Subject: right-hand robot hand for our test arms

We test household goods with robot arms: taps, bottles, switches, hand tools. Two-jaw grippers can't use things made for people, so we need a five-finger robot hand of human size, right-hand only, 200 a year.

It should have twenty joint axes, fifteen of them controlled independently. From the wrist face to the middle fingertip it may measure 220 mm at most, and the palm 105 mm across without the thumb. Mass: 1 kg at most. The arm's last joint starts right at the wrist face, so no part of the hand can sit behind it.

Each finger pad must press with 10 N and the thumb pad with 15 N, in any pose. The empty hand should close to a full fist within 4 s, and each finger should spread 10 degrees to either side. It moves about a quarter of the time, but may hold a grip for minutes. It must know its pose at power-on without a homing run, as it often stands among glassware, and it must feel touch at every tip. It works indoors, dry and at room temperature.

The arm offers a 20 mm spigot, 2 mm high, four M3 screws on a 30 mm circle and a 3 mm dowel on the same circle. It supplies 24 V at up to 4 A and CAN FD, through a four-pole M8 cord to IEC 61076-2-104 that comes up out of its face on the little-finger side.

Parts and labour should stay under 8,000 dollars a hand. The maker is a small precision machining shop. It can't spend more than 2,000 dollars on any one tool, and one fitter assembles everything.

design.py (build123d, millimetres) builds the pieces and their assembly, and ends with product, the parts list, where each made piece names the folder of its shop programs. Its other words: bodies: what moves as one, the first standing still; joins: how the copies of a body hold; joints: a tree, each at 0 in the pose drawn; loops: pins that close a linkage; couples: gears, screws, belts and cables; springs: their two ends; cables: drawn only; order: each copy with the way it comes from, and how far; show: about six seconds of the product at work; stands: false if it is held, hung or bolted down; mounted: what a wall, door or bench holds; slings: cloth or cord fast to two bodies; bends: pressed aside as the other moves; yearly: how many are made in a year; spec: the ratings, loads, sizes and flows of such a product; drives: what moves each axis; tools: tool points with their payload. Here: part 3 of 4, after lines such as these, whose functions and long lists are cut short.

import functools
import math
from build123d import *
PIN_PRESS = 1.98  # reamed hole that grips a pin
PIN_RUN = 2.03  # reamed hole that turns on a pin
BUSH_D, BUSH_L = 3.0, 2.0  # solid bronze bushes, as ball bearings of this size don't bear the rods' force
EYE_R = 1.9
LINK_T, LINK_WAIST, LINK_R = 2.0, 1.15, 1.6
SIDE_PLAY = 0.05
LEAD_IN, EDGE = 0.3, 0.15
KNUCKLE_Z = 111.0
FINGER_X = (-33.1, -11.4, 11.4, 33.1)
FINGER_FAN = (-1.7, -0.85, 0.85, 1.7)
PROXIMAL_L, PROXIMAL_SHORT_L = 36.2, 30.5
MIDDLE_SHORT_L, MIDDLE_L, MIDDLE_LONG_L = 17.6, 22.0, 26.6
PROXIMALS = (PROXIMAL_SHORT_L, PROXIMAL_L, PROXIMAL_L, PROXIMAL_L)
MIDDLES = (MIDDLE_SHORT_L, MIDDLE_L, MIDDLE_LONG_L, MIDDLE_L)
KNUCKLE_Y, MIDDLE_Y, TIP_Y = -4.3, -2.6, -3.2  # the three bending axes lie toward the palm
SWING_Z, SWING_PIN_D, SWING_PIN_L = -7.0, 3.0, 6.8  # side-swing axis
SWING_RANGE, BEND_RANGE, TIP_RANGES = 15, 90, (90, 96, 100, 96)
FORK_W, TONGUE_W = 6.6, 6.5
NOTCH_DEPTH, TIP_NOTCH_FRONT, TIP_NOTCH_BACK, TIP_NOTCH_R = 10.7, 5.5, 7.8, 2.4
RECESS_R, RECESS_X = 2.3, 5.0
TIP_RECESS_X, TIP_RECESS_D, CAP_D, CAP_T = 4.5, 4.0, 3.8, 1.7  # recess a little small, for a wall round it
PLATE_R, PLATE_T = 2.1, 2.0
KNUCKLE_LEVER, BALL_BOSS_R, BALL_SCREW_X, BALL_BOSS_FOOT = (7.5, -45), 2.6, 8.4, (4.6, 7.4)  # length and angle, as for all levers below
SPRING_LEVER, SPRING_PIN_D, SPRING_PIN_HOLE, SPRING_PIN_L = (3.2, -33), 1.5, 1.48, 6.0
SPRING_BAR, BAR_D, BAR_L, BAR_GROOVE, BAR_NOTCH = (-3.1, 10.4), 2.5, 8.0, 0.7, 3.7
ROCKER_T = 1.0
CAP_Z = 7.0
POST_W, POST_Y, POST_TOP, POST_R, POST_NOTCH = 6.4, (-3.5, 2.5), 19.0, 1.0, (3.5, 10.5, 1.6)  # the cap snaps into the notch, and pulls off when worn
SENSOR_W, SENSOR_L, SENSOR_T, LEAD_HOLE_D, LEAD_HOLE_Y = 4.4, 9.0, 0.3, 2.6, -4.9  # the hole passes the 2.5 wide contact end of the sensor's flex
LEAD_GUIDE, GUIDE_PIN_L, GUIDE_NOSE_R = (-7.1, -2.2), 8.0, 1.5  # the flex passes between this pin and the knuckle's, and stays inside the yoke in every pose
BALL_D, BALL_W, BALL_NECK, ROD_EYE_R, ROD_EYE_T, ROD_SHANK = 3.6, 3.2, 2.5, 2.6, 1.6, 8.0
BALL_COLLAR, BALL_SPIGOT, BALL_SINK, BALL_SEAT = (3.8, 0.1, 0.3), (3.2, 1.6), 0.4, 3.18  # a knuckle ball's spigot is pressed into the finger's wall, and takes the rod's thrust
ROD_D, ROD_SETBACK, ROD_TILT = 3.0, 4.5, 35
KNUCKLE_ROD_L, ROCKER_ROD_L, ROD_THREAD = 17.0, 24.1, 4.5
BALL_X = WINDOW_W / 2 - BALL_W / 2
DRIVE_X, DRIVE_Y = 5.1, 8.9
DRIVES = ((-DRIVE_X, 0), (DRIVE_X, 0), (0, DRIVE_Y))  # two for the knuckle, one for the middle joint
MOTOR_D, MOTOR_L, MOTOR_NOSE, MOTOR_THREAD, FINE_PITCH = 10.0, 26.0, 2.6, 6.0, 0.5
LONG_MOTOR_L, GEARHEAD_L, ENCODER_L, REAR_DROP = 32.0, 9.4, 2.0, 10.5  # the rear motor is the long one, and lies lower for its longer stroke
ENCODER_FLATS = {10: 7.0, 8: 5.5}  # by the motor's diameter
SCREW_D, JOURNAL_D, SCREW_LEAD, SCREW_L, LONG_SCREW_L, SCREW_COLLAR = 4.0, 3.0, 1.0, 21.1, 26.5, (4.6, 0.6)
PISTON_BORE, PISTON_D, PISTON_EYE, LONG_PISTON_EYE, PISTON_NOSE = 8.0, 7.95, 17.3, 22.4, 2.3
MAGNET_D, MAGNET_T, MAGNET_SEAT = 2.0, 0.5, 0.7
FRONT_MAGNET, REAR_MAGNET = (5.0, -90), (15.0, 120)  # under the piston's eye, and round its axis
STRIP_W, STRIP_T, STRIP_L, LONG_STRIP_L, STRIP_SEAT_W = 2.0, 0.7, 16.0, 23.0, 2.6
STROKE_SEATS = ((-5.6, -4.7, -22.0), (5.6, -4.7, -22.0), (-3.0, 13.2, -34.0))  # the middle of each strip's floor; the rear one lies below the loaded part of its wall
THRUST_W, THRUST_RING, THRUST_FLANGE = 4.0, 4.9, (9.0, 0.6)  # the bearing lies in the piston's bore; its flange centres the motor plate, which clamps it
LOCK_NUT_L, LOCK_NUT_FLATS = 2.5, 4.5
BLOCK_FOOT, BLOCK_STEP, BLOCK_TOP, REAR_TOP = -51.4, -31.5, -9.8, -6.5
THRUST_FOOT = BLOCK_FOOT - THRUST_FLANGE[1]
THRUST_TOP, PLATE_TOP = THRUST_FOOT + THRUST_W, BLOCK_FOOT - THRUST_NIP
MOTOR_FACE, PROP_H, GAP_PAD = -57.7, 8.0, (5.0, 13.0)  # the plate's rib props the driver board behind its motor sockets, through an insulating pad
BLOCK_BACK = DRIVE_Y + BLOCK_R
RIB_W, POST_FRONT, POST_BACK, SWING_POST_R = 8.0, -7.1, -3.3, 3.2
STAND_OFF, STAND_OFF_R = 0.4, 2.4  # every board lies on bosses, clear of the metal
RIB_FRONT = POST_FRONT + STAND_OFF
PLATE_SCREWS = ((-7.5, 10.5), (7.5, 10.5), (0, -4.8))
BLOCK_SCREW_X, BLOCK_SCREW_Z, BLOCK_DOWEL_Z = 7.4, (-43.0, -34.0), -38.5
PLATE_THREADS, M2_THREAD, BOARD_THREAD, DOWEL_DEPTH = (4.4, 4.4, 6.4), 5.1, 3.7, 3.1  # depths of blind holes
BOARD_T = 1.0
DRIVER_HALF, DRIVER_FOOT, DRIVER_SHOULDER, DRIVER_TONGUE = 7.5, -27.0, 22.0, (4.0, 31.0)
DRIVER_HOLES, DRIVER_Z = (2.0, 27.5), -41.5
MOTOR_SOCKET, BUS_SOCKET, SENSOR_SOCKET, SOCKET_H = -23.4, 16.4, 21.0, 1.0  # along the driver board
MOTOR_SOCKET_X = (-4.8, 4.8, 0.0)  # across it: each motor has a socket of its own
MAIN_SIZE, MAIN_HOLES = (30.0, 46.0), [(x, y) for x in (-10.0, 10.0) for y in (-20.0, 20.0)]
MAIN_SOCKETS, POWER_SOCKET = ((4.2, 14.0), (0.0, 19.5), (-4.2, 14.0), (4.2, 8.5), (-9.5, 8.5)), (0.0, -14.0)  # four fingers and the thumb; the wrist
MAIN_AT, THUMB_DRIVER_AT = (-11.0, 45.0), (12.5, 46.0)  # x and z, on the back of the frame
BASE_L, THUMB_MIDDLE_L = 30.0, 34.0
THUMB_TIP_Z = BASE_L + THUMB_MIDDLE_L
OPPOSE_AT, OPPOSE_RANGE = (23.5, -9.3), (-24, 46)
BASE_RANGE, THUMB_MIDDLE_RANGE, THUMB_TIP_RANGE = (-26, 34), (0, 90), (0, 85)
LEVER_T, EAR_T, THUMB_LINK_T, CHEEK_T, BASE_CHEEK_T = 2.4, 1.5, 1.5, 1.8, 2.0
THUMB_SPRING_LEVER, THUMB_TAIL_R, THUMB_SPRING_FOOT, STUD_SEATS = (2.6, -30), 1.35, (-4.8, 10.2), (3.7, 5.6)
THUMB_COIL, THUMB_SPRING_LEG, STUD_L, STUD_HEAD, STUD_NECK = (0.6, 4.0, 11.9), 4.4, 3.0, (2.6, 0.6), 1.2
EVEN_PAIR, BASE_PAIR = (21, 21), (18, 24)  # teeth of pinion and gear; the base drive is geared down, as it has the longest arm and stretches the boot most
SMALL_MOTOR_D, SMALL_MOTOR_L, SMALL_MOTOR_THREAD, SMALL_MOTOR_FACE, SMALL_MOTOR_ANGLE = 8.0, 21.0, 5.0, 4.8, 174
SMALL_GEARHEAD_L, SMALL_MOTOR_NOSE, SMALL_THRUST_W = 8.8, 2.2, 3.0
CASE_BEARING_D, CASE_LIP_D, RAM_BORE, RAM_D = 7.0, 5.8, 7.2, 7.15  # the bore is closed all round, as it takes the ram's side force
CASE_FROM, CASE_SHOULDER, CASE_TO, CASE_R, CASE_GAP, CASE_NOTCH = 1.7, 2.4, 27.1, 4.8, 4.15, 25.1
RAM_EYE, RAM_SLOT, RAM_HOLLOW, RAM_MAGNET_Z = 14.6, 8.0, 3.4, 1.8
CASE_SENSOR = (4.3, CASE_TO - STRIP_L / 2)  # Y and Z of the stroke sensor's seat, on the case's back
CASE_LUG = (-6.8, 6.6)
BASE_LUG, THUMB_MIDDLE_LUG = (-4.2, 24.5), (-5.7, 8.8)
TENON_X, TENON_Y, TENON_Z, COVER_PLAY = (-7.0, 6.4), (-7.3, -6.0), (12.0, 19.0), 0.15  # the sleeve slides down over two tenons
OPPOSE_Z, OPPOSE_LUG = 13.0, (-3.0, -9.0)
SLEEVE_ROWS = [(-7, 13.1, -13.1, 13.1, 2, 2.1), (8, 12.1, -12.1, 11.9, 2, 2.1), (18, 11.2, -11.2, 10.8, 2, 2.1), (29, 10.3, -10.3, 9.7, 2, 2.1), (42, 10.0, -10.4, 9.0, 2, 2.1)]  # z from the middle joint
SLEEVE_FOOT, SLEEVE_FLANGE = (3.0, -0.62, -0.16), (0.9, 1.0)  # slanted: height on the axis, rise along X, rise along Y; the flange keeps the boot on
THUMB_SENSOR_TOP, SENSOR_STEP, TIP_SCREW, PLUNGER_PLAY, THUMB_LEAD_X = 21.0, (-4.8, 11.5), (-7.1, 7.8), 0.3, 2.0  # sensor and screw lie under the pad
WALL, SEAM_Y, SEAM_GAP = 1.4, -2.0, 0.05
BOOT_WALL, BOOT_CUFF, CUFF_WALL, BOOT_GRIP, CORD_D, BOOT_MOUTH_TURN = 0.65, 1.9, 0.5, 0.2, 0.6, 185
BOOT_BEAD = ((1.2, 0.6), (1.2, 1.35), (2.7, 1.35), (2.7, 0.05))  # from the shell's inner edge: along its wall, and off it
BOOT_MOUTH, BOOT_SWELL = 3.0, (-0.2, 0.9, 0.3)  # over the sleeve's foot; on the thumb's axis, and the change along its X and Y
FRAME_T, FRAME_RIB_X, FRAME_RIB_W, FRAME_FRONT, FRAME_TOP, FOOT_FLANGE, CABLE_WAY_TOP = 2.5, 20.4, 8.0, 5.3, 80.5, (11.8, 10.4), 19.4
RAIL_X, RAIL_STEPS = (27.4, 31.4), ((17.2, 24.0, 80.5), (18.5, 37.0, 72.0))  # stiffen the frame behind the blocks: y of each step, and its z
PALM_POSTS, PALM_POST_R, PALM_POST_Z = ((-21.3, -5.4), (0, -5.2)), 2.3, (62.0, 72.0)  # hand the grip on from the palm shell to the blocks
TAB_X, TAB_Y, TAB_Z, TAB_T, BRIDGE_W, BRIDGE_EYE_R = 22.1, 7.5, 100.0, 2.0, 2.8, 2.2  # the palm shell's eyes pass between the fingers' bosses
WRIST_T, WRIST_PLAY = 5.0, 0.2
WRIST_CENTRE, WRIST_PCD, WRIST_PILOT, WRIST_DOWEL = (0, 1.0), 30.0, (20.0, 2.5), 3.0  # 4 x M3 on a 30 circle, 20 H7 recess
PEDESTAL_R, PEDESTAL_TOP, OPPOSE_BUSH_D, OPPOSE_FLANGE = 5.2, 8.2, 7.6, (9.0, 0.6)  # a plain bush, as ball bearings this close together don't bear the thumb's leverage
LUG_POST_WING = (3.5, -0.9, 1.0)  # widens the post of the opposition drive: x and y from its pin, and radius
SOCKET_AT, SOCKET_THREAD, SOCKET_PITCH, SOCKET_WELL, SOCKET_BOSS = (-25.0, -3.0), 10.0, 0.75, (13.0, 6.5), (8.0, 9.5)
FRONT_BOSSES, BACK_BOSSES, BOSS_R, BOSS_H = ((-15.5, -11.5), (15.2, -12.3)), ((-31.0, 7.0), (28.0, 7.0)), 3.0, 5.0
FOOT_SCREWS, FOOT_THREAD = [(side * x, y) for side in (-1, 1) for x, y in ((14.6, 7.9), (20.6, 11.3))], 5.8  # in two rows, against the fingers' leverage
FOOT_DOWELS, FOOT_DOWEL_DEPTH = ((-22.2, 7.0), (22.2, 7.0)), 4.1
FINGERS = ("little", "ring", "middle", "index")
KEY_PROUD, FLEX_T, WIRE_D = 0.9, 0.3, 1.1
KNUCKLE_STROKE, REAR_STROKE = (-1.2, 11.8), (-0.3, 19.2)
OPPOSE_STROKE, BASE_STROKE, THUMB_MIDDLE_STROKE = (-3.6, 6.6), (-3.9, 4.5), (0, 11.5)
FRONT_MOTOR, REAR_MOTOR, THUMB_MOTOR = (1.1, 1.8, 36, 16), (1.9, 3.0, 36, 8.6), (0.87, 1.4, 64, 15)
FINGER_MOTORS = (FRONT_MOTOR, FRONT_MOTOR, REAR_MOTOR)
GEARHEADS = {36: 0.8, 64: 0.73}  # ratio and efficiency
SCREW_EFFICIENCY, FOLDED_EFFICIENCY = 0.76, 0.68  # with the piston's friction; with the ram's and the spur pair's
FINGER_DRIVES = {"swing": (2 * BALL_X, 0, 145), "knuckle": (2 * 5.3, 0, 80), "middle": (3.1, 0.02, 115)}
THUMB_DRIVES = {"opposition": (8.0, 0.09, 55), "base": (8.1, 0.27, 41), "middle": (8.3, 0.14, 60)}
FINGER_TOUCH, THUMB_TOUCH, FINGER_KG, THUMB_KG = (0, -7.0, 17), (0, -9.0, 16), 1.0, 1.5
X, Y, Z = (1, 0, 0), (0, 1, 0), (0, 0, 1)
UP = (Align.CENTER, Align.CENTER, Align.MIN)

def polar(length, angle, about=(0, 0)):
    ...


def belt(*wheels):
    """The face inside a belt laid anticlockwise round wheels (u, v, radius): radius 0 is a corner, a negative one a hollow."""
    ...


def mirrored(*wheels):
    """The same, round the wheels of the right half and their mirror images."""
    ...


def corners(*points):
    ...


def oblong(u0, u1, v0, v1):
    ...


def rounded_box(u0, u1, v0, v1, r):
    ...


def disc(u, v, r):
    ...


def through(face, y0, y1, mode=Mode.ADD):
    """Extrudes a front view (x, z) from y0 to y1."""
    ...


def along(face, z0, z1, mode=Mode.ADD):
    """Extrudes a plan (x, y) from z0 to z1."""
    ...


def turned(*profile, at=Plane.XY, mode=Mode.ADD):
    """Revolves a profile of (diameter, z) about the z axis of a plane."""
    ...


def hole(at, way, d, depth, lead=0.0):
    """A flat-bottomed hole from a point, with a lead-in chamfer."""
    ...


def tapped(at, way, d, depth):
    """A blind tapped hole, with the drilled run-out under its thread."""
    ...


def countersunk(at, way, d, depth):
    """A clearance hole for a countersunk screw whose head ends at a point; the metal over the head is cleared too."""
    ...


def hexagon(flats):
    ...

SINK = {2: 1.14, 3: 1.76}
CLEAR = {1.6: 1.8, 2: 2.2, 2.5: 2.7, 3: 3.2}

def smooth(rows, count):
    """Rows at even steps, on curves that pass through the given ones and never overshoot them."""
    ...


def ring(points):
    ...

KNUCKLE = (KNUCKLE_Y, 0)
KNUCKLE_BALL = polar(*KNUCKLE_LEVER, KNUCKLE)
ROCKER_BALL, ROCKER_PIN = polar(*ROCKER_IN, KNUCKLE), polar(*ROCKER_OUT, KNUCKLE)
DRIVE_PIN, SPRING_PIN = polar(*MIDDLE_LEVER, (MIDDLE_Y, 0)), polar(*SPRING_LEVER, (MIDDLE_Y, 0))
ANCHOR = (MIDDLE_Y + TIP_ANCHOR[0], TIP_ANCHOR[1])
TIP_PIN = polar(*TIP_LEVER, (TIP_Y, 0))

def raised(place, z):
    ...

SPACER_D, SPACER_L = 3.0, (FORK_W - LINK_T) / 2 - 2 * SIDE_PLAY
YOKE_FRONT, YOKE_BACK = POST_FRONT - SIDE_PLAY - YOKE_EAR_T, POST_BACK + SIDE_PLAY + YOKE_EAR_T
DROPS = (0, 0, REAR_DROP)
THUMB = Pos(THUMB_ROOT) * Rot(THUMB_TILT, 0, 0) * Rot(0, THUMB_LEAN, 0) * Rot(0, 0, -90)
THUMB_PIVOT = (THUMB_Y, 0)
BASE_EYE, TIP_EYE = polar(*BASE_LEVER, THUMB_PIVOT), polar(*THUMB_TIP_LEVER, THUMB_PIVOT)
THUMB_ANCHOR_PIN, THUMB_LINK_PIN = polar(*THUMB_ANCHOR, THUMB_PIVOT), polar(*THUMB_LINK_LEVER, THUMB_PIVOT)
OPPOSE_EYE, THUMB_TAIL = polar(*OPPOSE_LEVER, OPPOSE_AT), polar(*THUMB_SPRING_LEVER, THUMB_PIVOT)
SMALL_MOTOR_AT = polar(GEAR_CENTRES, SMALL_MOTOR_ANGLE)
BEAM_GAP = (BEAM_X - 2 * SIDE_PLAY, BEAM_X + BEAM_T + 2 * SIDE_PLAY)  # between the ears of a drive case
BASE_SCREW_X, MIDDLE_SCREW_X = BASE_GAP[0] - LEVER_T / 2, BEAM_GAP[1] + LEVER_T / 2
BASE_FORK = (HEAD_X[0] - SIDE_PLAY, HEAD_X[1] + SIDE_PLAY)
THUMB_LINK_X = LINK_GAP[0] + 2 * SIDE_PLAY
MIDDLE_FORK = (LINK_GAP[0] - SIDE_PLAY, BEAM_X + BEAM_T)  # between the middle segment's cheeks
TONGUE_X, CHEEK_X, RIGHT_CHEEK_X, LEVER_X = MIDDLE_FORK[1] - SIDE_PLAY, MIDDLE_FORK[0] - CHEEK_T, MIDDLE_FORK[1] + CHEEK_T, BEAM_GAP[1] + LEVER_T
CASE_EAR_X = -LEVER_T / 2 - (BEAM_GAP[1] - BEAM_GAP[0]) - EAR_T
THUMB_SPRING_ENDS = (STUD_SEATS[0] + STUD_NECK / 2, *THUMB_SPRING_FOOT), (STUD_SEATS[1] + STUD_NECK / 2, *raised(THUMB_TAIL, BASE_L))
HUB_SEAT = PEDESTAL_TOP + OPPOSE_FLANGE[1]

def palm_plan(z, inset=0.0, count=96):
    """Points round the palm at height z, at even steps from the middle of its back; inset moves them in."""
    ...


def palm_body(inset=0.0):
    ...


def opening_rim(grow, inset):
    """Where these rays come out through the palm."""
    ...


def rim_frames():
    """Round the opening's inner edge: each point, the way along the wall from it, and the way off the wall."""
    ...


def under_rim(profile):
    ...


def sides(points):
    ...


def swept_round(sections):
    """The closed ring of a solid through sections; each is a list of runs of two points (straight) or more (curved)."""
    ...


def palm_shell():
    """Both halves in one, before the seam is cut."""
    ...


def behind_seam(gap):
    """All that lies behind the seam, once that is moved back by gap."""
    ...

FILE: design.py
def shell_half(side):
    """The front (-1) or back (1) half, with two bosses on the wrist plate and two tabs on the frame's posts."""
    tab_z = TAB_Z + TAB_T * (side < 0)
    with BuildPart() as fittings:
        for x, y in FRONT_BOSSES if side < 0 else BACK_BOSSES:
            out = (x + math.copysign(8, x), y + 3) if side > 0 else (x, y - 8)
            along(belt((x, y, BOSS_R), (*out, BOSS_R)), WRIST_T, WRIST_T + BOSS_H)
            hole((x, y, WRIST_T), Z, 3.05, 4)
        for x in (-TAB_X, TAB_X):
            along(belt((x, TAB_Y, 2.6), (x, 20, 2.6)) if side > 0 else belt((x, TAB_Y, BRIDGE_EYE_R), (x - 3.4, TAB_Y - 4.6, -2), (x - BRIDGE_W / 2, -16, 0), (x + BRIDGE_W / 2, -16, 0), (x + 3.4, TAB_Y - 4.6, -2)), tab_z, tab_z + TAB_T)
            hole((x, TAB_Y, tab_z), Z, CLEAR[2], TAB_T)
        for x, y in PALM_POSTS if side < 0 else ():
            along(belt((x, y, PALM_POST_R), (x, -25, PALM_POST_R)), *PALM_POST_Z)
        add(palm_body(WALL / 2), mode=Mode.INTERSECT)
    with BuildPart() as half:
        add(palm_shell())
        add(behind_seam(side * SEAM_GAP), mode=Mode.INTERSECT if side > 0 else Mode.SUBTRACT)
        add(fittings.part)
    return half.part


def make_palm_shell():
    return shell_half(-1)


def make_back_shell():
    return shell_half(1)


def round_sleeve(k, count, lift, grow):
    """The k-th of count points round the sleeve, lift over its slanted foot and grow off its face; in the thumb's axes."""
    c, s = polar(1, BOOT_MOUTH_TURN + 360 * k / count)
    height, rise_x, rise_y = SLEEVE_FOOT
    rows, z = smooth(SLEEVE_ROWS, 200), height
    for _ in range(3):
        _, half, front, back, *full = min(rows, key=lambda row: abs(row[0] - z))
        r = (abs(c) ** full[s > 0] + abs(s) ** full[s > 0]) ** (-1 / full[s > 0])
        x, y = (half + grow) * r * c, (front + back) / 2 + ((back - front) / 2 + grow) * r * s
        z = height + lift + rise_x * x + rise_y * y
    return Vector(x, y, BASE_L + z)


@functools.cache
def boot_sections():
    """From the bead under the shell, over the outside to the mouth, round the cuff and back along the inside; in the thumb's axes."""
    into, count = Plane(THUMB), len(rim_frames())
    necks, outers, inners = ([into.to_local_coords(p) for p in opening_rim(grow, inset)] for grow, inset in ((-0.2, WALL + BOOT_BEAD[-1][1]), (-0.2, 0), (-0.2 - BOOT_WALL, WALL + BOOT_BEAD[0][1])))
    beads = [[into.to_local_coords(p) for p in section] for section in under_rim(BOOT_BEAD)]
    cuff_foot, fold, room = BOOT_MOUTH - BOOT_CUFF, BOOT_MOUTH - BOOT_WALL, CUFF_WALL + CORD_D
    cuffs = [[round_sleeve(k, count, *place) for place in ((BOOT_MOUTH, -BOOT_GRIP), (cuff_foot, -BOOT_GRIP), (cuff_foot, CUFF_WALL), (fold, CUFF_WALL), (fold, room))] for k in range(count)]
    skins = []
    for k, outer in enumerate(outers):
        c, s = polar(1, BOOT_MOUTH_TURN + 360 * k / count)
        run = round_sleeve(k, count, BOOT_MOUTH, room + BOOT_WALL) - outer
        swell = Vector(c * run.Z, s * run.Z, -c * run.X - s * run.Y).normalized() * (BOOT_SWELL[0] + BOOT_SWELL[1] * c + BOOT_SWELL[2] * s)
        skins.append([outer + run * t + swell * (4 * t * (1 - t)) for t in (0, 0.25, 0.5, 0.75, 1)])
    sections = []
    for k, (bead, neck, inner, cuff) in enumerate(zip(beads, necks, inners, cuffs)):
        skin, before, after = skins[k], skins[k - 1], skins[(k + 1) % count]
        lining = [skin[i] - (after[i] - before[i]).cross(skin[i + 1] - skin[i - 1]).normalized() * BOOT_WALL for i in (3, 2, 1)]
        sections.append([*sides([bead[-1], neck, skin[0]]), skin, *sides([skin[-1], *cuff]), [cuff[-1], *lining, inner], *sides([inner, *bead])])
    return sections


def make_thumb_boot():
    with BuildPart() as boot:
        add(swept_round(boot_sections()))
    return boot.part


def make_boot_cord():
    count = len(rim_frames())
    path = ring([round_sleeve(k, count, BOOT_MOUTH - BOOT_WALL - CORD_D, CUFF_WALL + CORD_D / 2 - 0.1) for k in range(count)])
    with BuildPart() as cord:
        sweep(Plane(path @ 0, z_dir=path % 0) * disc(0, 0, CORD_D / 2), path)
    return cord.part


MODULES = [Pos(x, 0, KNUCKLE_Z) * Rot(0, fan, 0) for x, fan in zip(FINGER_X, FINGER_FAN)]
FRAME_SIDE = (1, -1, 1, -1)  # the side of each block that lies on a spar of the frame
FRAME_BACK = BLOCK_BACK + FRAME_T
BOARD_SCREWS = [(MAIN_AT[0] + x, MAIN_AT[1] + z) for x, z in MAIN_HOLES] + [(THUMB_DRIVER_AT[0], THUMB_DRIVER_AT[1] + z) for z in DRIVER_HOLES]


def on_frame(finger, z):
    return (MODULES[finger] * Pos(FRAME_SIDE[finger] * BLOCK_SCREW_X, BLOCK_BACK, z)).position

def make_palm_frame():
    half, rib, web_back = FRAME_RIB_X + FRAME_RIB_W / 2 + 1.5, FRAME_RIB_W / 2, FRAME_BACK - STAND_OFF
    _, rail_foot, rail_top = RAIL_STEPS[0]
    with BuildPart() as frame:
        through(belt((-half + 2, 12.5, 2), (half - 2, 12.5, 2), (RAIL_X[1] - 2, rail_foot, 2), (RAIL_X[1] - 2, rail_top + 1, 2), (2 - RAIL_X[1], rail_top + 1, 2), (2 - RAIL_X[1], rail_foot, 2)), BLOCK_BACK, web_back)
        for side in (-1, 1):
            x = side * FRAME_RIB_X
            through(rounded_box(x - rib, x + rib, WRIST_T - 2, 49.5, 1.9) & corners((-50, WRIST_T), (50, WRIST_T), (50, 60), (-50, 60)), FRAME_FRONT, BLOCK_BACK + 0.6)
            through(oblong(*sorted((side * FOOT_FLANGE[0], x)), WRIST_T, FOOT_FLANGE[1]), FRAME_FRONT, BLOCK_BACK + 0.6)
            through(rounded_box(side * TAB_X - 2.6, side * TAB_X + 2.6, FRAME_TOP, TAB_Z, 0.5), FRAME_FRONT, web_back)
            through(corners((x - 6, FRAME_TOP + 6), (x + 6, FRAME_TOP + 6), (x + 6, TAB_Z), (x - 6, TAB_Z)), BLOCK_BACK - 1.5, FRAME_BACK, Mode.SUBTRACT)
            for y, foot, top in RAIL_STEPS:
                through(oblong(*sorted(side * u for u in RAIL_X), foot, top), web_back, y)
            tapped((side * TAB_X, TAB_Y, TAB_Z), (0, 0, -1), 2, M2_THREAD)
        for x, y in FOOT_SCREWS:
            tapped((x, y, WRIST_T), Z, 3, FOOT_THREAD)
        for x, y in FOOT_DOWELS:
            hole((x, y, WRIST_T), Z, PIN_PRESS, FOOT_DOWEL_DEPTH)
        for x, z in BOARD_SCREWS:
            through(disc(x, z, STAND_OFF_R), web_back, FRAME_BACK)
            tapped((x, FRAME_BACK, z), (0, -1, 0), 2, BOARD_THREAD)
        through(rounded_box(rib - FRAME_RIB_X, FRAME_RIB_X - rib, FOOT_FLANGE[1], CABLE_WAY_TOP, 1.6), 0, 20, Mode.SUBTRACT)  # way of the cables
        through(rounded_box(-12, 12, 74, 100, 3.5), 0, 20, Mode.SUBTRACT)
        for finger in range(4):
            for z in BLOCK_SCREW_Z:
                at = on_frame(finger, z)
                countersunk((at.X, web_back, at.Z), (0, -1, 0), 2, web_back - BLOCK_BACK)
            hole(on_frame(finger, BLOCK_DOWEL_Z), Y, PIN_RUN, FRAME_T)
    return frame.part


WRIST_HOLES = [polar(WRIST_PCD / 2, 45 + 90 * k, WRIST_CENTRE) for k in range(4)]
BOSS_COUNTERBORE, BOSS_SEAT = 4.2, 2.2
LUG_POST_TOP = OPPOSE_Z - LEVER_T / 2 - SIDE_PLAY


def make_wrist_plate():
    with BuildPart() as plate:
        along(Face(ring(palm_plan(0, WALL + WRIST_PLAY))), 0, WRIST_T)
        along(disc(*OPPOSE_AT, PEDESTAL_R), WRIST_T, PEDESTAL_TOP)
        along(disc(*SOCKET_AT, SOCKET_BOSS[0]), WRIST_T, SOCKET_BOSS[1])
        along(belt((*OPPOSE_LUG, EYE_R), *[(OPPOSE_LUG[0] + side * LUG_POST_WING[0], OPPOSE_LUG[1] + LUG_POST_WING[1], LUG_POST_WING[2]) for side in (-1, 1)]), WRIST_T, LUG_POST_TOP)
        hole((*OPPOSE_LUG, LUG_POST_TOP), (0, 0, -1), PIN_RUN, 6.2)
        hole((*OPPOSE_AT, PEDESTAL_TOP), (0, 0, -1), OPPOSE_BUSH_D, PEDESTAL_TOP, LEAD_IN)
        hole((*WRIST_CENTRE, 0), Z, *WRIST_PILOT, LEAD_IN)
        hole((*polar(WRIST_PCD / 2, 0, WRIST_CENTRE), 0), Z, WRIST_DOWEL, WRIST_T)
        for x, y in WRIST_HOLES:
            hole((x, y, 0), Z, 3, WRIST_T)
        hole((*SOCKET_AT, 0), Z, SOCKET_THREAD, SOCKET_BOSS[1])
        hole((*SOCKET_AT, 0), Z, *SOCKET_WELL)
        for x, y in FOOT_SCREWS:
            hole((x, y, 0), Z, CLEAR[3], WRIST_T, SINK[3])
        for x, y in FOOT_DOWELS:
            hole((x, y, 0), Z, PIN_RUN, WRIST_T)
        for x, y in FRONT_BOSSES + BACK_BOSSES:
            hole((x, y, 0), Z, BOSS_COUNTERBORE, BOSS_SEAT)
            hole((x, y, 0), Z, CLEAR[2], WRIST_T)
    return plate.part


SOCKET_TOP = SOCKET_BOSS[1] + 3.5


def make_wrist_socket():
    """Four-pole M8 socket, screwed in from the inside; its coupling thread ends just short of the wrist face."""
    floor, seat = SOCKET_WELL[1], SOCKET_BOSS[1]
    with BuildPart() as socket:
        turned((6.2, 0.2), (7.2, 0.2), (8, 0.6), (8, floor), (SOCKET_THREAD, floor), (SOCKET_THREAD, seat), (6, seat), (6, SOCKET_TOP), (0, SOCKET_TOP), (0, 7), (6.2, 7))
        along(hexagon(11), seat, seat + 2)
        with Locations((-1.7, -0.5, 1.5), (1.7, -0.5, 1.5), (-1.08, 1.45, 1.5), (1.08, 1.45, 1.5)):
            Cylinder(0.5, 5.5, align=UP)
    return socket.part


def board(outline, holes):
    with BuildPart() as bare:
        along(outline, 0, BOARD_T)
        for x, y in holes:
            hole((x, y, 0), Z, CLEAR[2], BOARD_T)
    return bare.part


def make_driver_board():
    side = [(DRIVER_HALF - 1, DRIVER_FOOT + 1, 1), (DRIVER_HALF - 1, DRIVER_SHOULDER, 1), (DRIVER_TONGUE[0] - 1, DRIVER_TONGUE[1] - 1, 1)]
    return board(mirrored(*side), [(0, y) for y in DRIVER_HOLES])


def make_main_board():
    return board(rounded_box(-MAIN_SIZE[0] / 2, MAIN_SIZE[0] / 2, -MAIN_SIZE[1] / 2, MAIN_SIZE[1] / 2, 1), MAIN_HOLES)


# ================================================================ where each copy sits, and how it moves
COPIES, UNITS, BODIES = {}, {}, {"frame": []}
JOINS, JOINTS, LOOPS, COUPLES, DRIVEN, SPRINGS = [], [], [], [], [], []
BACK, FRONT, LEFT, DOWNWARD = Y, (0, -1, 0), (-1, 0, 0), (0, 0, -1)


def put(piece, body, place):
    """Adds a copy of a piece to a body, and gives its name."""
    COPIES.setdefault(piece, []).append(place)
    name = f"{piece}-{len(COPIES[piece])}"
    BODIES.setdefault(body, []).append(name)
    return name


def numbers(vector):
    return [round(v, 9) for v in vector]


def point(frame, at):
    return numbers((frame * Pos(at)).position)


def heading(frame, way):
    return numbers(((frame * Pos(way)).position - frame.position).normalized())


def facing(frame, at, way, side=None):
    """The place whose z axis runs from a point of the frame along way."""
    return frame * Plane(at, x_dir=side, z_dir=way).location


def side_view(frame, x, place, toward=None):
    """The place of a flat piece that lies from x on, with its origin at (y, z) and its own x axis toward another such point."""
    return facing(frame, (x, *place), X, (0, toward[0] - place[0], toward[1] - place[1]) if toward else Y)


def join(kind, copy, *others):
    JOINS.extend([copy, other, kind] for other in others)


def joint(name, kind, on, frame, at, axis, limits=None, **more):
    JOINTS.append({"name": name, "type": kind, "on": on, "moves": name, "at": point(frame, at), "axis": heading(frame, axis), **({"range": list(limits)} if limits else {}), **more})


def loop(first, second, frame, at, axis, **more):
    LOOPS.append({"between": [first, second], "at": point(frame, at), "axis": heading(frame, axis), **more})


def step(copies, frame, way, travel=20):
    return {"put": [copies] if isinstance(copies, str) else list(copies), "from": heading(frame, way), "travel": travel}


def winding_step(copy, frame, *moves):
    """A step whose way in has corners; its moves run from the copy's place outward."""
    return {"put": [copy], "path": [numbers((frame * Pos(move)).position - frame.position) for move in moves]}


def group(name, first, *steps):
    return {"group": name, "steps": [{"put": [first] if isinstance(first, str) else list(first)}, *steps]}


def pin(length, body, frame, place, x=0.0):
    """A pivot pin across the frame, its middle at x."""
    return put(f"Pin 2x{length}", body, side_view(frame, x - length / 2, place))


def bush(body, frame, place, x):
    return put("Bush", body, side_view(frame, x - BUSH_L / 2, place))


def rate(name, motor, figures, efficiency, lever, spring, speed, spur=1, **more):
    """Lists a drive with what its motor gives at the joint, through gearhead, spur pair, screw and lever."""
    *torques, ratio, _ = figures
    rated, peak = (round(torque * ratio * GEARHEADS[ratio] * spur * efficiency * 2 * math.pi / SCREW_LEAD * lever / 1000 - spring, 2) for torque in torques)
    DRIVEN.append({"joint": name, "by": motor, "rated": rated, "peak": peak, "speed": speed, **more})


def fit_spring(piece, frame, first, second):
    """A spring from one pin to another, each given as (body, point)."""
    way = Vector(second[1]) - Vector(first[1])
    spring = put(piece, first[0], facing(frame, first[1], way, Vector(Y).cross(way)))
    SPRINGS.append({"copy": spring, "from": [first[0], point(frame, first[1])], "to": [second[0], point(frame, second[1])]})
    return spring


def fit_rod(name, piece, frame, foot, head, foot_body, head_body):
    """A push rod with a ball joint at each end; gives its steps of assembly and its two balls. A head beside the finger's middle has a tapped ball."""
    way = (Vector(head) - Vector(foot)).normalized()
    side = Vector(Y).cross(way).normalized()
    rod = put(piece, name, facing(frame, Vector(foot) + way * ROD_SETBACK, way))
    steps, balls = [], []
    for at, toward, body, tapped_ball in ((foot, way, foot_body, False), (head, -way, head_body, bool(head[0]))):
        end = put("Knuckle rod end" if tapped_ball else "Rod end", name, facing(frame, at, toward, side))
        balls.append(put("Tapped ball" if tapped_ball else "Rod end ball", body, facing(frame, at, LEFT if at[0] < 0 else X)))
        steps.append(step([end, balls[-1]], frame, -toward, 10))
        join("glue", rod, end)  # screwed, with thread locker once the length is set
    joint(name, "ball", foot_body, frame, foot, way, (-ROD_TILT, ROD_TILT))
    loop(head_body, name, frame, head, way, type="ball")
    return group(name, rod, *steps), balls


def fit_finger(index):
    """One finger with its three drives; gives its steps of assembly, its tip cap, and the tip's place."""
    f, module = FINGERS[index], MODULES[index]
    long, short = PROXIMALS[index], MIDDLES[index]
    middle_frame = module * Pos(0, 0, long)
    tip_frame = middle_frame * Pos(0, 0, short)
    swing, knuckle, mid, tip, rocker, driver, coupler = (f"{f} {part}" for part in ("swing", "knuckle", "middle", "tip", "rocker", "drive link", "tip link"))
    size = {PROXIMAL_L: "", PROXIMAL_SHORT_L: "short "}[long]
    middle_size = {MIDDLE_SHORT_L: "short ", MIDDLE_L: "", MIDDLE_LONG_L: "long "}[short]

    joint(swing, "hinge", "frame", module, (0, (POST_FRONT + POST_BACK) / 2, SWING_Z), Y, (-SWING_RANGE, SWING_RANGE))
    joint(knuckle, "hinge", swing, module, (0, *KNUCKLE), X, (0, BEND_RANGE))
    joint(mid, "hinge", knuckle, middle_frame, (0, MIDDLE_Y, 0), X, (0, BEND_RANGE))
    joint(tip, "hinge", mid, tip_frame, (0, TIP_Y, 0), X, (0, TIP_RANGES[index]))
    joint(rocker, "hinge", knuckle, module, (0, *KNUCKLE), X)
    joint(driver, "hinge", rocker, module, (0, *ROCKER_PIN), X)
    joint(coupler, "hinge", knuckle, middle_frame, (0, *ANCHOR), X)
    loop(mid, driver, middle_frame, (0, *DRIVE_PIN), X)
    loop(tip, coupler, tip_frame, (0, *TIP_PIN), X)

    core = put("Tip core", tip, tip_frame)
    tip_bushes = [bush(tip, tip_frame, (TIP_Y, 0), side * (TONGUE_W - BUSH_L) / 2) for side in (-1, 1)]
    sensor = put("Tip sensor", tip, tip_frame * Pos(0, POST_Y[0], POST_TOP - 1))
    cap = put("Tip cap", tip, tip_frame)
    tip_link_copy = put(f"{middle_size}tip link".capitalize(), coupler, side_view(middle_frame, -LINK_T / 2, ANCHOR, raised(TIP_PIN, short)))
    tip_link_pin = pin(6, tip, tip_frame, TIP_PIN)
    join("press", core, *tip_bushes, tip_link_pin)
    join("glue", core, sensor)
    join("snap", cap, core)
    tip_group = group(tip, core, step(tip_bushes[0], module, LEFT), step(tip_bushes[1], module, X), step(sensor, module, FRONT), step(cap, module, Z), step(tip_link_copy, module, DOWNWARD), step(tip_link_pin, module, X))

    segment = put(f"{middle_size}middle segment".capitalize(), mid, middle_frame)
    middle_bushes = [bush(mid, middle_frame, (MIDDLE_Y, 0), side * (TONGUE_W - BUSH_L) / 2) for side in (-1, 1)]
    tip_pin = pin(11, mid, tip_frame, (TIP_Y, 0))
    caps = [put("Pin cap", mid, facing(tip_frame, (side * TIP_RECESS_X, TIP_Y, 0), (side, 0, 0))) for side in (-1, 1)]
    drive_link_copy = put(f"{size}drive link".capitalize(), driver, side_view(module, -LINK_T / 2, ROCKER_PIN, raised(DRIVE_PIN, long)))
    drive_pin = pin(6, mid, middle_frame, DRIVE_PIN)
    spring_pin = put("Spring pin", mid, side_view(middle_frame, -SPRING_PIN_L / 2, SPRING_PIN))
    spring = fit_spring(f"{size}return spring".capitalize(), module, (knuckle, (0, *SPRING_BAR)), (mid, (0, *raised(SPRING_PIN, long))))
    join("press", segment, *middle_bushes, tip_pin, drive_pin, spring_pin)
    join("press", tip_pin, *caps)
    middle_group = group(mid, segment, step(middle_bushes[0], module, LEFT), step(middle_bushes[1], module, X), tip_group, step("@" + tip, module, (0, 0.09, 1), 50), step(tip_pin, module, X), step(caps[0], module, LEFT), step(caps[1], module, X), step(drive_link_copy, module, DOWNWARD), step([drive_pin, spring_pin], module, X))

    block = put("Drive block", "frame", module)
    plate = put("Motor plate", "frame", module)
    plate_screws = [put(f"Cap screw M2x{20 if y < 0 else 10}", "frame", facing(module, (x, y, MOTOR_FACE - PROP_H * (y < 0)), DOWNWARD)) for x, y in PLATE_SCREWS]
    heads = ((-BALL_X, *KNUCKLE_BALL), (BALL_X, *KNUCKLE_BALL), (0, *ROCKER_BALL))
    spacer = put("Bearing spacer", "frame", module * Pos(0, DRIVE_Y, BLOCK_FOOT - REAR_DROP))
    spindles, motors, rods, piston_pins, gauges = [], [], [], [], []
    for (x, y), drop, seat, head, role in zip(DRIVES, DROPS, STROKE_SEATS, heads, ("left", "right", "rear")):
        slide, spindle, rear = f"{f} {role} piston", f"{f} {role} screw", role == "rear"
        kind, length, reach, (magnet_drop, magnet_angle) = ("long ", ROCKER_ROD_L, LONG_PISTON_EYE, REAR_MAGNET) if rear else ("", KNUCKLE_ROD_L, PISTON_EYE, FRONT_MAGNET)
        outward, wall = (*polar(1, magnet_angle), 0), BACK if rear else FRONT
        eye = head[2] - math.sqrt(length**2 - (head[0] - x) ** 2 - (head[1] - y) ** 2)
        axis, low = module * Pos(x, y, 0), module * Pos(x, y, -drop)
        joint(slide, "slide", "frame", axis, (0, 0, eye - reach / 2), Z, REAR_STROKE if rear else KNUCKLE_STROKE)
        joint(spindle, "hinge", "frame", low, (0, 0, THRUST_TOP - THRUST_W / 2), Z)
        screw = put(f"{kind}ball screw".capitalize(), spindle, low * Pos(0, 0, THRUST_TOP))
        nut, tube = (put(piece, slide, axis * Pos(0, 0, eye - reach)) for piece in ("Rear ball nut" if rear else "Ball nut", f"{kind}piston".capitalize()))
        magnet = put("Magnet", slide, facing(axis, Vector(outward) * (PISTON_D / 2 - MAGNET_SEAT) + (0, 0, eye - magnet_drop), outward))
        gauges.append(step(put(f"{kind}stroke sensor".capitalize(), "frame", facing(module, seat, wall, X)), module, wall))
        outer, inner = put("Thrust bearing", "frame", low * Pos(0, 0, THRUST_FOOT)), put("Thrust bearing ring", spindle, low * Pos(0, 0, THRUST_FOOT))
        lock = put("Lock nut", spindle, low * Pos(0, 0, THRUST_FOOT - LOCK_NUT_L))
        motor, shaft = (put(f"{kind}{piece}".capitalize(), body, low * Pos(0, 0, MOTOR_FACE)) for piece, body in (("gear motor", "frame"), ("motor shaft", spindle)))
        key = pin(8, slide, axis, (0, eye), math.copysign(KEY_PROUD, x))
        join("press", tube, key)
        join("glue", tube, magnet)
        join("glue", block, *gauges[-1]["put"])
        for outside, within in ((tube, nut), (lock, screw), (plate, motor)):
            join("glue", outside, within)  # screwed, with thread locker
        COUPLES.append({"follows": spindle, "drive": slide, "ratio": -360 / SCREW_LEAD, "between": [screw, nut], "unit": True})
        spindles += [group(spindle, [screw, nut], step(tube, module, Z, 30), step(magnet, module, outward)), step("@" + spindle, module, Z, 70), *[step(spacer, module, DOWNWARD)] * rear, step([outer, inner], module, DOWNWARD), step(lock, module, DOWNWARD)]
        motors.append([motor, shaft])
        rods.append(fit_rod(f"{f} {role} rod", "Rocker rod" if rear else "Knuckle rod", module, (x, y, eye), head, slide, rocker if rear else knuckle))
        piston_pins.append(step(key, module, LEFT if x < 0 else X))
        join("press", key, rods[-1][1][0])

    rocker_plates = [put("Rocker plate", rocker, side_view(module, x, KNUCKLE)) for x in (-BALL_W / 2 - ROCKER_T, BALL_W / 2)]
    rocker_pins = [pin(5, rocker, module, place) for place in (ROCKER_BALL, ROCKER_PIN)]
    for rocker_pin in rocker_pins:
        join("press", rocker_pin, *rocker_plates)
    join("press", rocker_pins[0], rods[2][1][1])
    rocker_group = group(rocker, rocker_plates[0], step(rocker_pins[0], module, X), rods[2][0], step(f"@{f} rear rod", module, X), step(rocker_plates[1], module, X))

    yoke = put("Knuckle yoke", swing, module)
    swing_pin = put("Swing pin", "frame", facing(module, (0, YOKE_FRONT, SWING_Z), Y))
    guide_pin = put("Guide pin", swing, side_view(module, -GUIDE_PIN_L / 2, LEAD_GUIDE))
    join("press", block, swing_pin)
    join("press", yoke, guide_pin)

    base = put(f"{size}proximal segment".capitalize(), knuckle, module)
    knuckle_pin = pin(14, knuckle, module, KNUCKLE)
    ball_screws = [put("Sunk screw M2x5", knuckle, facing(module, (side * BALL_SCREW_X, *KNUCKLE_BALL), (side, 0, 0))) for side in (-1, 1)]
    fork_pins = [pin(12, knuckle, middle_frame, place) for place in ((MIDDLE_Y, 0), ANCHOR)]
    spacers = [put("Link spacer", knuckle, side_view(middle_frame, side * (FORK_W + LINK_T) / 4 - SPACER_L / 2, ANCHOR)) for side in (-1, 1)]
    side_plates = [put("Side plate", knuckle, side_view(middle_frame, x, (MIDDLE_Y, 0))) for x in (-RECESS_X - PLATE_T, RECESS_X)]
    bar = put("Spring bar", knuckle, side_view(module, -BAR_L / 2, SPRING_BAR))
    join("press", base, knuckle_pin, *fork_pins, *(balls[1] for _, balls in rods[:2]))
    for fork_pin in fork_pins:
        join("press", fork_pin, *side_plates)
    slope, studs = (0, DRIVE_PIN[0] - ROCKER_PIN[0], long), []
    for (rod, _), screw, side in zip(rods, ball_screws, (-1, 1)):
        studs += [rod, winding_step("@" + rod["group"], module, (-side * (BALL_SPIGOT[1] + 0.5), 0, 0), (0, 0, -20)), step(screw, module, (side, 0, 0))]
    finger_group = group(
        knuckle, base, middle_group, step("@" + mid, module, slope, 70), step(spacers, module, FRONT), step(fork_pins, module, X), step(side_plates[0], module, LEFT), step(side_plates[1], module, X),
        step(spring, module, DOWNWARD, 45), step(bar, module, DOWNWARD), *studs,
        rocker_group, step("@" + rocker, module, (0, -0.4, -1)), step(rocker_pins[1], module, X), group(swing, yoke, step(guide_pin, module, X)), step("@" + swing, module, FRONT), step(knuckle_pin, module, X),
    )

    driver_board = put("Driver board", "frame", facing(module, (0, POST_FRONT, DRIVER_Z), FRONT, X))
    gap_pad = put("Gap pad", "frame", facing(module, (0, RIB_FRONT, MOTOR_FACE - PROP_H + GAP_PAD[1] / 2), FRONT, X))
    join("glue", plate, gap_pad)
    board_screws = [put("Pan screw M2x4", "frame", facing(module, (0, POST_FRONT - BOARD_T, DRIVER_Z + z), FRONT)) for z in DRIVER_HOLES]
    # Swing and knuckle share the two front motors: each names one of them, and is rated for both
    for (part, gearing), motor, figures, partner in zip(FINGER_DRIVES.items(), motors, FINGER_MOTORS, (knuckle, swing, knuckle)):
        rate(f"{f} {part}", motor, figures, SCREW_EFFICIENCY, *gearing, **{"with": partner})
    steps = group(
        f, block, *gauges, *spindles, step(plate, module, DOWNWARD, 30), step(plate_screws, module, DOWNWARD), *[step(motor, module, DOWNWARD) for motor in motors],
        finger_group, step("@" + knuckle, module, Z, 40), step(swing_pin, module, FRONT), *piston_pins, step(gap_pad, module, FRONT), step(driver_board, module, FRONT), step(board_screws, module, FRONT),
    )
    return steps, cap, tip_frame


def fit_folded_drive(name, on, driven, frame, hinge, lug, eye, limits, pair=EVEN_PAIR):
    """A thumb drive that hangs on a pin at lug and pushes at eye; gives its steps of assembly, its place, its case and pin, its motor and its spur pair's ratio."""
    reach, offset = Vector(eye) - Vector(lug), -CASE_LUG[0]
    run = math.sqrt(reach.length**2 - offset**2)
    way = (reach * run + Vector(hinge).cross(reach) * offset).normalized()
    unit = UNITS[name] = facing(frame, lug, way, hinge) * Pos(0, -CASE_LUG[0], -CASE_LUG[1])
    eye_z = CASE_LUG[1] + run
    case, ram, spindle, rotor = (f"{name} {part}" for part in ("case", "ram", "screw", "motor"))
    joint(case, "hinge", on, unit, (0, *CASE_LUG), X)
    joint(ram, "slide", case, unit, (0, 0, eye_z - RAM_EYE / 2), Z, limits)
    joint(spindle, "hinge", case, unit, (0, 0, CASE_SHOULDER + SMALL_THRUST_W / 2), Z)
    joint(rotor, "hinge", case, unit, (*SMALL_MOTOR_AT, SMALL_MOTOR_FACE), Z)
    loop(ram, driven, unit, (0, 0, eye_z), X)
    housing = put("Drive case", case, unit)
    outer, inner = put("Small thrust bearing", case, unit * Pos(0, 0, CASE_SHOULDER)), put("Small thrust bearing ring", spindle, unit * Pos(0, 0, CASE_SHOULDER))
    screw, nut = put("Short ball screw", spindle, unit), put("Short ball nut", ram, unit * Pos(0, 0, eye_z - RAM_EYE))
    tube = put("Ram", ram, unit * Pos(0, 0, eye_z - RAM_EYE))
    face = facing(unit, (*SMALL_MOTOR_AT, SMALL_MOTOR_FACE), DOWNWARD, (*polar(1, SMALL_MOTOR_ANGLE), 0))
    motor, shaft = put("Small gear motor", case, face), put("Small motor shaft", rotor, face)
    kind = "base " * (pair == BASE_PAIR)
    wheel = put(f"{kind}gear".capitalize(), spindle, unit * Rot(0, 0, SMALL_MOTOR_ANGLE + 180 / pair[1] * (pair[0] % 2 == 0)))
    pinion = put(f"{kind}pinion".capitalize(), rotor, unit * Pos(SMALL_MOTOR_AT) * Rot(0, 0, SMALL_MOTOR_ANGLE))
    eye_pin = pin(7, driven, unit, (0, eye_z))
    magnet = put("Magnet", ram, facing(unit, (0, RAM_D / 2 - MAGNET_SEAT, eye_z - RAM_EYE + RAM_MAGNET_Z), BACK))
    gauge = put("Stroke sensor", case, facing(unit, (0, *CASE_SENSOR), BACK, X))
    join("glue", tube, magnet)
    join("glue", housing, gauge)
    join("glue", housing, outer)  # on a shoulder, with retaining compound
    join("press", screw, wheel)
    join("glue", shaft, pinion)  # on the flat, with retaining compound
    for outside, within in ((tube, nut), (housing, motor)):
        join("glue", outside, within)  # screwed, with thread locker
    COUPLES.append({"follows": spindle, "drive": ram, "ratio": -360 / SCREW_LEAD, "between": [screw, nut], "unit": True})
    COUPLES.append({"follows": rotor, "drive": spindle, "ratio": -pair[1] / pair[0], "between": [pinion, wheel]})
    steps = group(case, housing, step(gauge, unit, BACK), step([outer, inner], unit, Z, 30), group(ram, [screw, nut], step(tube, unit, Z, 30), step(magnet, unit, BACK)), step("@" + ram, unit, Z, 40), step(wheel, unit, DOWNWARD), step([motor, shaft], unit, Z, 30), step(pinion, unit, DOWNWARD))
    if kind:
        cover = put("Gear cover", case, unit)
        join("glue", housing, cover)  # once the teeth are greased
        steps["steps"].append(step(cover, unit, DOWNWARD))
    return steps, unit, housing, eye_pin, [motor, shaft], pair[1] / pair[0]

def fit_thumb(plate):
    """The thumb on its pedestal; gives the steps that build and mount it, those that put its covers on, its pad and its sleeve."""
    here = Location()
    oppose, base, mid, tip, coupler = "thumb opposition", "thumb base", "thumb middle", "thumb tip", "thumb link"
    middle_frame, tip_frame = THUMB * Pos(0, 0, BASE_L), THUMB * Pos(0, 0, THUMB_TIP_Z)
    base_x, fork_x, link_x, link_pin_x = sum(BASE_FORK) / 2, sum(MIDDLE_FORK) / 2, THUMB_LINK_X + THUMB_LINK_T / 2, (CHEEK_X + BEAM_GAP[0]) / 2
    joint(oppose, "hinge", "frame", here, (*OPPOSE_AT, WRIST_T), DOWNWARD, OPPOSE_RANGE)
    joint(base, "hinge", oppose, THUMB, (base_x, *THUMB_PIVOT), X, BASE_RANGE)
    joint(mid, "hinge", base, middle_frame, (fork_x, *THUMB_PIVOT), X, THUMB_MIDDLE_RANGE)
    joint(tip, "hinge", mid, tip_frame, (fork_x, *THUMB_PIVOT), X, THUMB_TIP_RANGE)
    joint(coupler, "hinge", base, middle_frame, (link_x, *THUMB_ANCHOR_PIN), X)
    loop(tip, coupler, tip_frame, (link_x, *THUMB_LINK_PIN), X)

    turner = fit_folded_drive("opposition drive", "frame", oppose, here, DOWNWARD, (*OPPOSE_LUG, OPPOSE_Z), (*OPPOSE_EYE, OPPOSE_Z), OPPOSE_STROKE)
    lifter = fit_folded_drive("base drive", base, oppose, THUMB, LEFT, (BASE_SCREW_X, *BASE_LUG), (BASE_SCREW_X, *BASE_EYE), BASE_STROKE, BASE_PAIR)
    bender = fit_folded_drive("middle drive", mid, tip, middle_frame, X, (MIDDLE_SCREW_X, *THUMB_MIDDLE_LUG), (MIDDLE_SCREW_X, *raised(TIP_EYE, THUMB_MIDDLE_L)), THUMB_MIDDLE_STROKE)
    post_pin = put("Pin 2x12", "opposition drive case", side_view(turner[1], CASE_EAR_X, CASE_LUG))
    lug_pins = [pin(7, f"{name} drive case", drive[1], CASE_LUG, (CASE_EAR_X + LEVER_T / 2) / 2) for name, drive in (("base", lifter), ("middle", bender))]
    for drive, lug_pin, (part, gearing) in zip((turner, lifter, bender), (post_pin, *lug_pins), THUMB_DRIVES.items()):
        join("press", drive[2], lug_pin)
        rate(f"thumb {part}", drive[4], THUMB_MOTOR, FOLDED_EFFICIENCY, *gearing, spur=drive[5])

    swing_bush = put("Swing bush", "frame", facing(here, (*OPPOSE_AT, HUB_SEAT), DOWNWARD))
    shaft, frame = put("Swing shaft", oppose, Pos(OPPOSE_AT)), put("Swing frame", oppose, Pos(OPPOSE_AT))
    base_pin = pin(12, oppose, THUMB, THUMB_PIVOT, base_x)
    join("press", plate, swing_bush)
    join("press", frame, shaft, base_pin, turner[3], lifter[3])

    base_segment = put("Thumb base segment", base, THUMB)
    bushes = [bush(base, THUMB, THUMB_PIVOT, x + side * BUSH_L / 2) for x, side in zip(BASE_FORK, (-1, 1))]
    middle_pin, anchor_pin = pin(12, base, middle_frame, THUMB_PIVOT, (TENON_X[0] + STUD_SEATS[1]) / 2), pin(5, base, middle_frame, THUMB_ANCHOR_PIN, link_pin_x)
    join("press", base_segment, *bushes, middle_pin, anchor_pin)
    segment, cover, collar = (put(piece, mid, middle_frame) for piece in ("Thumb middle segment", "Thumb sleeve", "Thumb collar"))
    studs = [put("Spring stud", body, facing(THUMB, (x + STUD_NECK / 2, y, z), X)) for body, (x, y, z) in zip((base, mid), THUMB_SPRING_ENDS)]
    spring = fit_spring("Thumb spring", THUMB, *zip((base, mid), THUMB_SPRING_ENDS))
    join("press", base_segment, studs[0])
    join("press", segment, studs[1])
    join("snap", cover, segment)
    join("glue", cover, collar)
    link = put("Thumb link", coupler, side_view(middle_frame, THUMB_LINK_X, THUMB_ANCHOR_PIN, raised(THUMB_LINK_PIN, THUMB_MIDDLE_L)))
    core, cap, pad = put("Thumb tip core", tip, tip_frame), put("Thumb tip", tip, tip_frame), put("Thumb pad", tip, tip_frame)
    sensor = put("Tip sensor", tip, tip_frame * Pos(0, SENSOR_STEP[0], THUMB_SENSOR_TOP))
    tip_screw = put("Sunk screw M2x6", tip, facing(tip_frame, (0, *TIP_SCREW), FRONT))
    tip_pin, link_pin = pin(10, tip, tip_frame, THUMB_PIVOT, fork_x), pin(5, tip, tip_frame, THUMB_LINK_PIN, link_pin_x)
    join("press", core, tip_pin, link_pin, bender[3])
    join("glue", core, sensor)
    join("glue", cap, pad)  # by a film that peels: the pad wears, and is renewed

    t = THUMB
    build = group(
        "thumb", segment, step(core, t, (0, 0.6, 1)), step(tip_pin, t, X), winding_step(link, t, (0, -1.5, -8.5), (0, -12, -26)), step(link_pin, t, LEFT),
        group(base, base_segment, step(bushes[0], t, LEFT), step(bushes[1], t, X)), step("@" + base, t, DOWNWARD), step(middle_pin, t, X), step(anchor_pin, t, LEFT),
        bender[0], step("@middle drive case", t, (0, 1, -0.2)), step(lug_pins[1], t, X), step(bender[3], t, X),
        step(frame, t, DOWNWARD), step(base_pin, t, X), lifter[0], step("@base drive case", t, BACK), step(lug_pins[0], t, LEFT), step(lifter[3], t, LEFT),
        step(spring, t, X), step(studs, t, X), step(sensor, t, FRONT),
    )
    mount = [step(swing_bush, here, Z), step(shaft, here, DOWNWARD), build, step("@thumb", here, Z), turner[0], step("@opposition drive case", here, BACK, 40), step(post_pin, here, Z), step(turner[3], here, Z)]
    covers = [step(cover, t, Z, 60), step(collar, t, Z, 40), step(cap, t, Z), step(tip_screw, t, FRONT), step(pad, t, FRONT)]
    return mount, covers, pad, cover


def fit_hand():
    here = Location()
    plate, frame = put("Wrist plate", "frame", here), put("Palm frame", "frame", here)
    socket = put("Wrist socket", "frame", Pos(SOCKET_AT))
    foot_screws = [put("Sunk screw M3x10", "frame", facing(here, (x, y, 0), DOWNWARD)) for x, y in FOOT_SCREWS]
    foot_dowels = [put("Pin 2x8", "frame", Pos(x, y, 0.5)) for x, y in FOOT_DOWELS]
    join("press", frame, *foot_dowels)
    mount, covers, pad, cover = fit_thumb(plate)
    fingers, tools = [], []
    for index, name in enumerate(FINGERS):
        steps, cap, tip_frame = fit_finger(index)
        dowel = put("Pin 2x4", "frame", facing(here, on_frame(index, BLOCK_DOWEL_Z) + (0, 1, 0), FRONT))
        screws = [put("Sunk screw M2x6", "frame", facing(here, on_frame(index, z) + (0, FRAME_T - STAND_OFF, 0), BACK)) for z in BLOCK_SCREW_Z]
        join("press", f"Drive block-{index + 1}", dowel)
        steps["steps"].append(step(dowel, here, BACK))
        fingers += [steps, step("@" + name, here, FRONT, 40), step(screws, here, BACK)]
        tools.append({"on": cap, "at": point(tip_frame, FINGER_TOUCH), "payload_kg": FINGER_KG})
    tools.append({"on": pad, "at": point(THUMB * Pos(0, 0, THUMB_TIP_Z), THUMB_TOUCH), "payload_kg": THUMB_KG})
    boards = [put(piece, "frame", facing(here, (x, FRAME_BACK, z), BACK, LEFT)) for piece, (x, z) in (("Main board", MAIN_AT), ("Driver board", THUMB_DRIVER_AT))]
    board_screws = [put("Pan screw M2x3", "frame", facing(here, (x, FRAME_BACK + BOARD_T, z), BACK)) for x, z in BOARD_SCREWS]
    boot, cord = put("Thumb boot", "thumb middle", THUMB), put("Boot cord", "thumb middle", THUMB)
    join("press", cover, boot)
    join("tie", cord, boot)  # with the boot turned inside out; it is then rolled down, and its bead is glued into the shells' channel
    shells = []
    for piece, bosses, path in (("Back shell", BACK_BOSSES, [[0, 60, 0]]), ("Palm shell", FRONT_BOSSES, [[0, -12, 4.5], [2, -7, 2.5], [8, 0, 6], [40, -45, 70]])):
        shell = put(piece, "frame", here)
        inserts = [put("Insert", "frame", facing(here, (x, y, WRIST_T), DOWNWARD)) for x, y in bosses]
        join("glue", shell, *inserts)  # with epoxy in the knurl, as resin doesn't melt
        join("glue", shell, boot)
        shells += [group(piece, shell, step(inserts, here, DOWNWARD, 10)), {"put": ["@" + piece], "path": path}]
    low_screws = [put("Cap screw M2x6", "frame", facing(here, (x, y, BOSS_SEAT), DOWNWARD)) for x, y in FRONT_BOSSES + BACK_BOSSES]
    top_screws = [put("Cap screw M2x8", "frame", Pos(x, TAB_Y, TAB_Z + 2 * TAB_T)) for x in (-TAB_X, TAB_X)]
    order = [
        {"put": [plate]}, step(socket, here, Z), *mount, group("palm", frame, *fingers, step(boards, here, BACK), step(board_screws, here, BACK)), step("@palm", here, BACK, 60), step(foot_dowels, here, DOWNWARD), step(foot_screws[::2], here, DOWNWARD), step(foot_screws[1::2], here, DOWNWARD),
        *shells, step(low_screws, here, DOWNWARD), step(top_screws, here, Z), *covers, step(boot, THUMB, Z, 100), {"put": [cord], "in_place": "tied"},
    ]
    return order, tools


def cable(d, finish, *stretches):
    """A cable through stretches of (body, frame, points)."""
    stations = [(body, Vector(point(frame, at))) for body, frame, places in stretches for at in places]
    ways = [(b[1] - a[1]).normalized() for a, b in zip(stations, stations[1:])]
    return {"d": d, "finish": finish, "through": [[body, numbers(at), numbers((a + b).normalized())] for (body, at), a, b in zip(stations, ways[:1] + ways, ways + ways[-1:])]}


def finger_cables(index):
    f, module, long, short = FINGERS[index], MODULES[index], PROXIMALS[index], MIDDLES[index]
    tail, long_tail = MOTOR_FACE - MOTOR_L + ENCODER_L / 2, MOTOR_FACE - REAR_DROP - LONG_MOTOR_L + ENCODER_L / 2
    flat, foot, plug, outward = ENCODER_FLATS[MOTOR_D] / 2, DRIVER_Z + DRIVER_FOOT, POST_FRONT - BOARD_T - SOCKET_H, -FRAME_SIDE[index]
    cables = []
    for (x, y), socket_x, seat in zip(DRIVES, MOTOR_SOCKET_X, STROKE_SEATS):
        side, sensor = math.copysign(1, x) if x else outward, (seat[0], seat[1] + math.copysign(STRIP_T / 2, seat[1]), seat[2] + (-STRIP_L if x else LONG_STRIP_L) / 2)
        if x:
            start, branch = [(x - side, -flat, tail), (side * 2.4, -4.9, tail + 0.6), (side * 1.4, -4.6, tail + 4)], [sensor, (side * 6.0, -5.8, sensor[2] - 2.2), (side * 6.0, -5.9, -36)]
        else:
            start = [(0, y - flat, long_tail), (0, 3.7, long_tail + 0.8), (0, 3.3, long_tail + 5), (0, 3.1, tail - 2.4), (0, 1.4, tail - 0.3), (0, -3.2, tail), (0, -4.6, tail + 4)]
            over_back = [(seat[0] + 0.6 * side, 14.25, sensor[2] + 0.7), *[(3.0, 14.3, -22.0)] * (side > 0)]
            branch = [sensor, *over_back, *[(side * u, v, w) for u, v, w in ((5.6, 13.2, -22.4), (6.8, 10.6, -23.6), (6.8, 6.8, -25.8), (7.8, 4.9, -27.2), (9.7, 3.0, -27.5), (10.4, 1.0, -27.6), (10.4, -1, -27.8), (9.0, -4.1, -29.5), (7.2, -5.9, -34))]]
        inlet = [(socket_x, POST_FRONT - BOARD_T / 2, foot - 1.2), (socket_x, plug, foot), (socket_x, plug, DRIVER_Z + MOTOR_SOCKET)]
        cables.append(cable(FLEX_T, FLEX, ("frame", module, [*start, (0.7 * socket_x, -5.9, foot - 4), *inlet])))
        cables.append(cable(FLEX_T, FLEX, ("frame", module, [*branch, (branch[-1][0], -5.9, foot + 2), ((branch[-1][0] + socket_x) / 2, -6.2, foot - 1), inlet[0]])))
    cables.append(cable(
        FLEX_T, BLACK_FLEX, (f"{f} tip", module * Pos(0, 0, long + short), [(0, POST_Y[0] - 0.3, POST_TOP - 1 - SENSOR_L), (0, LEAD_HOLE_Y + 0.6, CAP_Z), (0, LEAD_HOLE_Y + 0.4, 3.3)]),
        (f"{f} middle", module * Pos(0, 0, long), [(-0.9, -4.7, short - 3), (-1.5, -3.2, short - 6.2), (-1.5, -0.6, short - 8.2), (-0.8, 0.4, short - 10.6), (-0.9, -0.1, 2), (-0.9, -1.15, -0.9)]),
        (f"{f} knuckle", module, [(-0.9, -1.6, long - 4), (-1.2, -1.2, long - 7), (-2.5, 0.4, long - NOTCH_DEPTH), (-2.5, -0.5, SPRING_BAR[1] + 3), (-1.9, -1.4, SPRING_BAR[1]), (-0.9, -3.0, 6.5), (0, KNUCKLE_Y - 1.0, 1.3)]),
        (f"{f} swing", module, [*[(0, *polar(1.05, angle, LEAD_GUIDE)) for angle in (0, -45, -90)], (0, YOKE_FRONT + 0.1, -3.7), (0, YOKE_FRONT - 0.45, -4.9), (0, YOKE_FRONT - 0.6, SWING_Z)]),
        ("frame", module, [(2.0, -9.2, -11), (2.7, -9.1, DRIVER_Z + DRIVER_HOLES[1]), (0, plug, DRIVER_Z + SENSOR_SOCKET + 1.5)]),
    ))
    socket, lane, over = Vector(point(module, (0, plug, DRIVER_Z + BUS_SOCKET))), 0.2 * (1 if index > 1 else -1), 79 + 1.5 * (index in (1, 2))
    x, z, behind, side = MAIN_AT[0] - MAIN_SOCKETS[index][0], MAIN_AT[1] + MAIN_SOCKETS[index][1], FRAME_BACK + BOARD_T + SOCKET_H, math.copysign(1, socket.X)
    run = [(side * 3.5, plug - 0.6, over + 1), *([(socket.X - side * 7, plug - 0.5, over + 2)] if index in (0, 3) else []), socket]
    cables.append(cable(FLEX_T, FLEX, ("frame", Location(), [(x, behind, z), (0.7 * x + 1, behind + 0.3, 69), (lane, behind - 1.8, over - 2), (lane, BLOCK_BACK - 1, over), (lane, 9, over), (lane, -4, over), (lane, -7.5, over), *run])))
    return cables
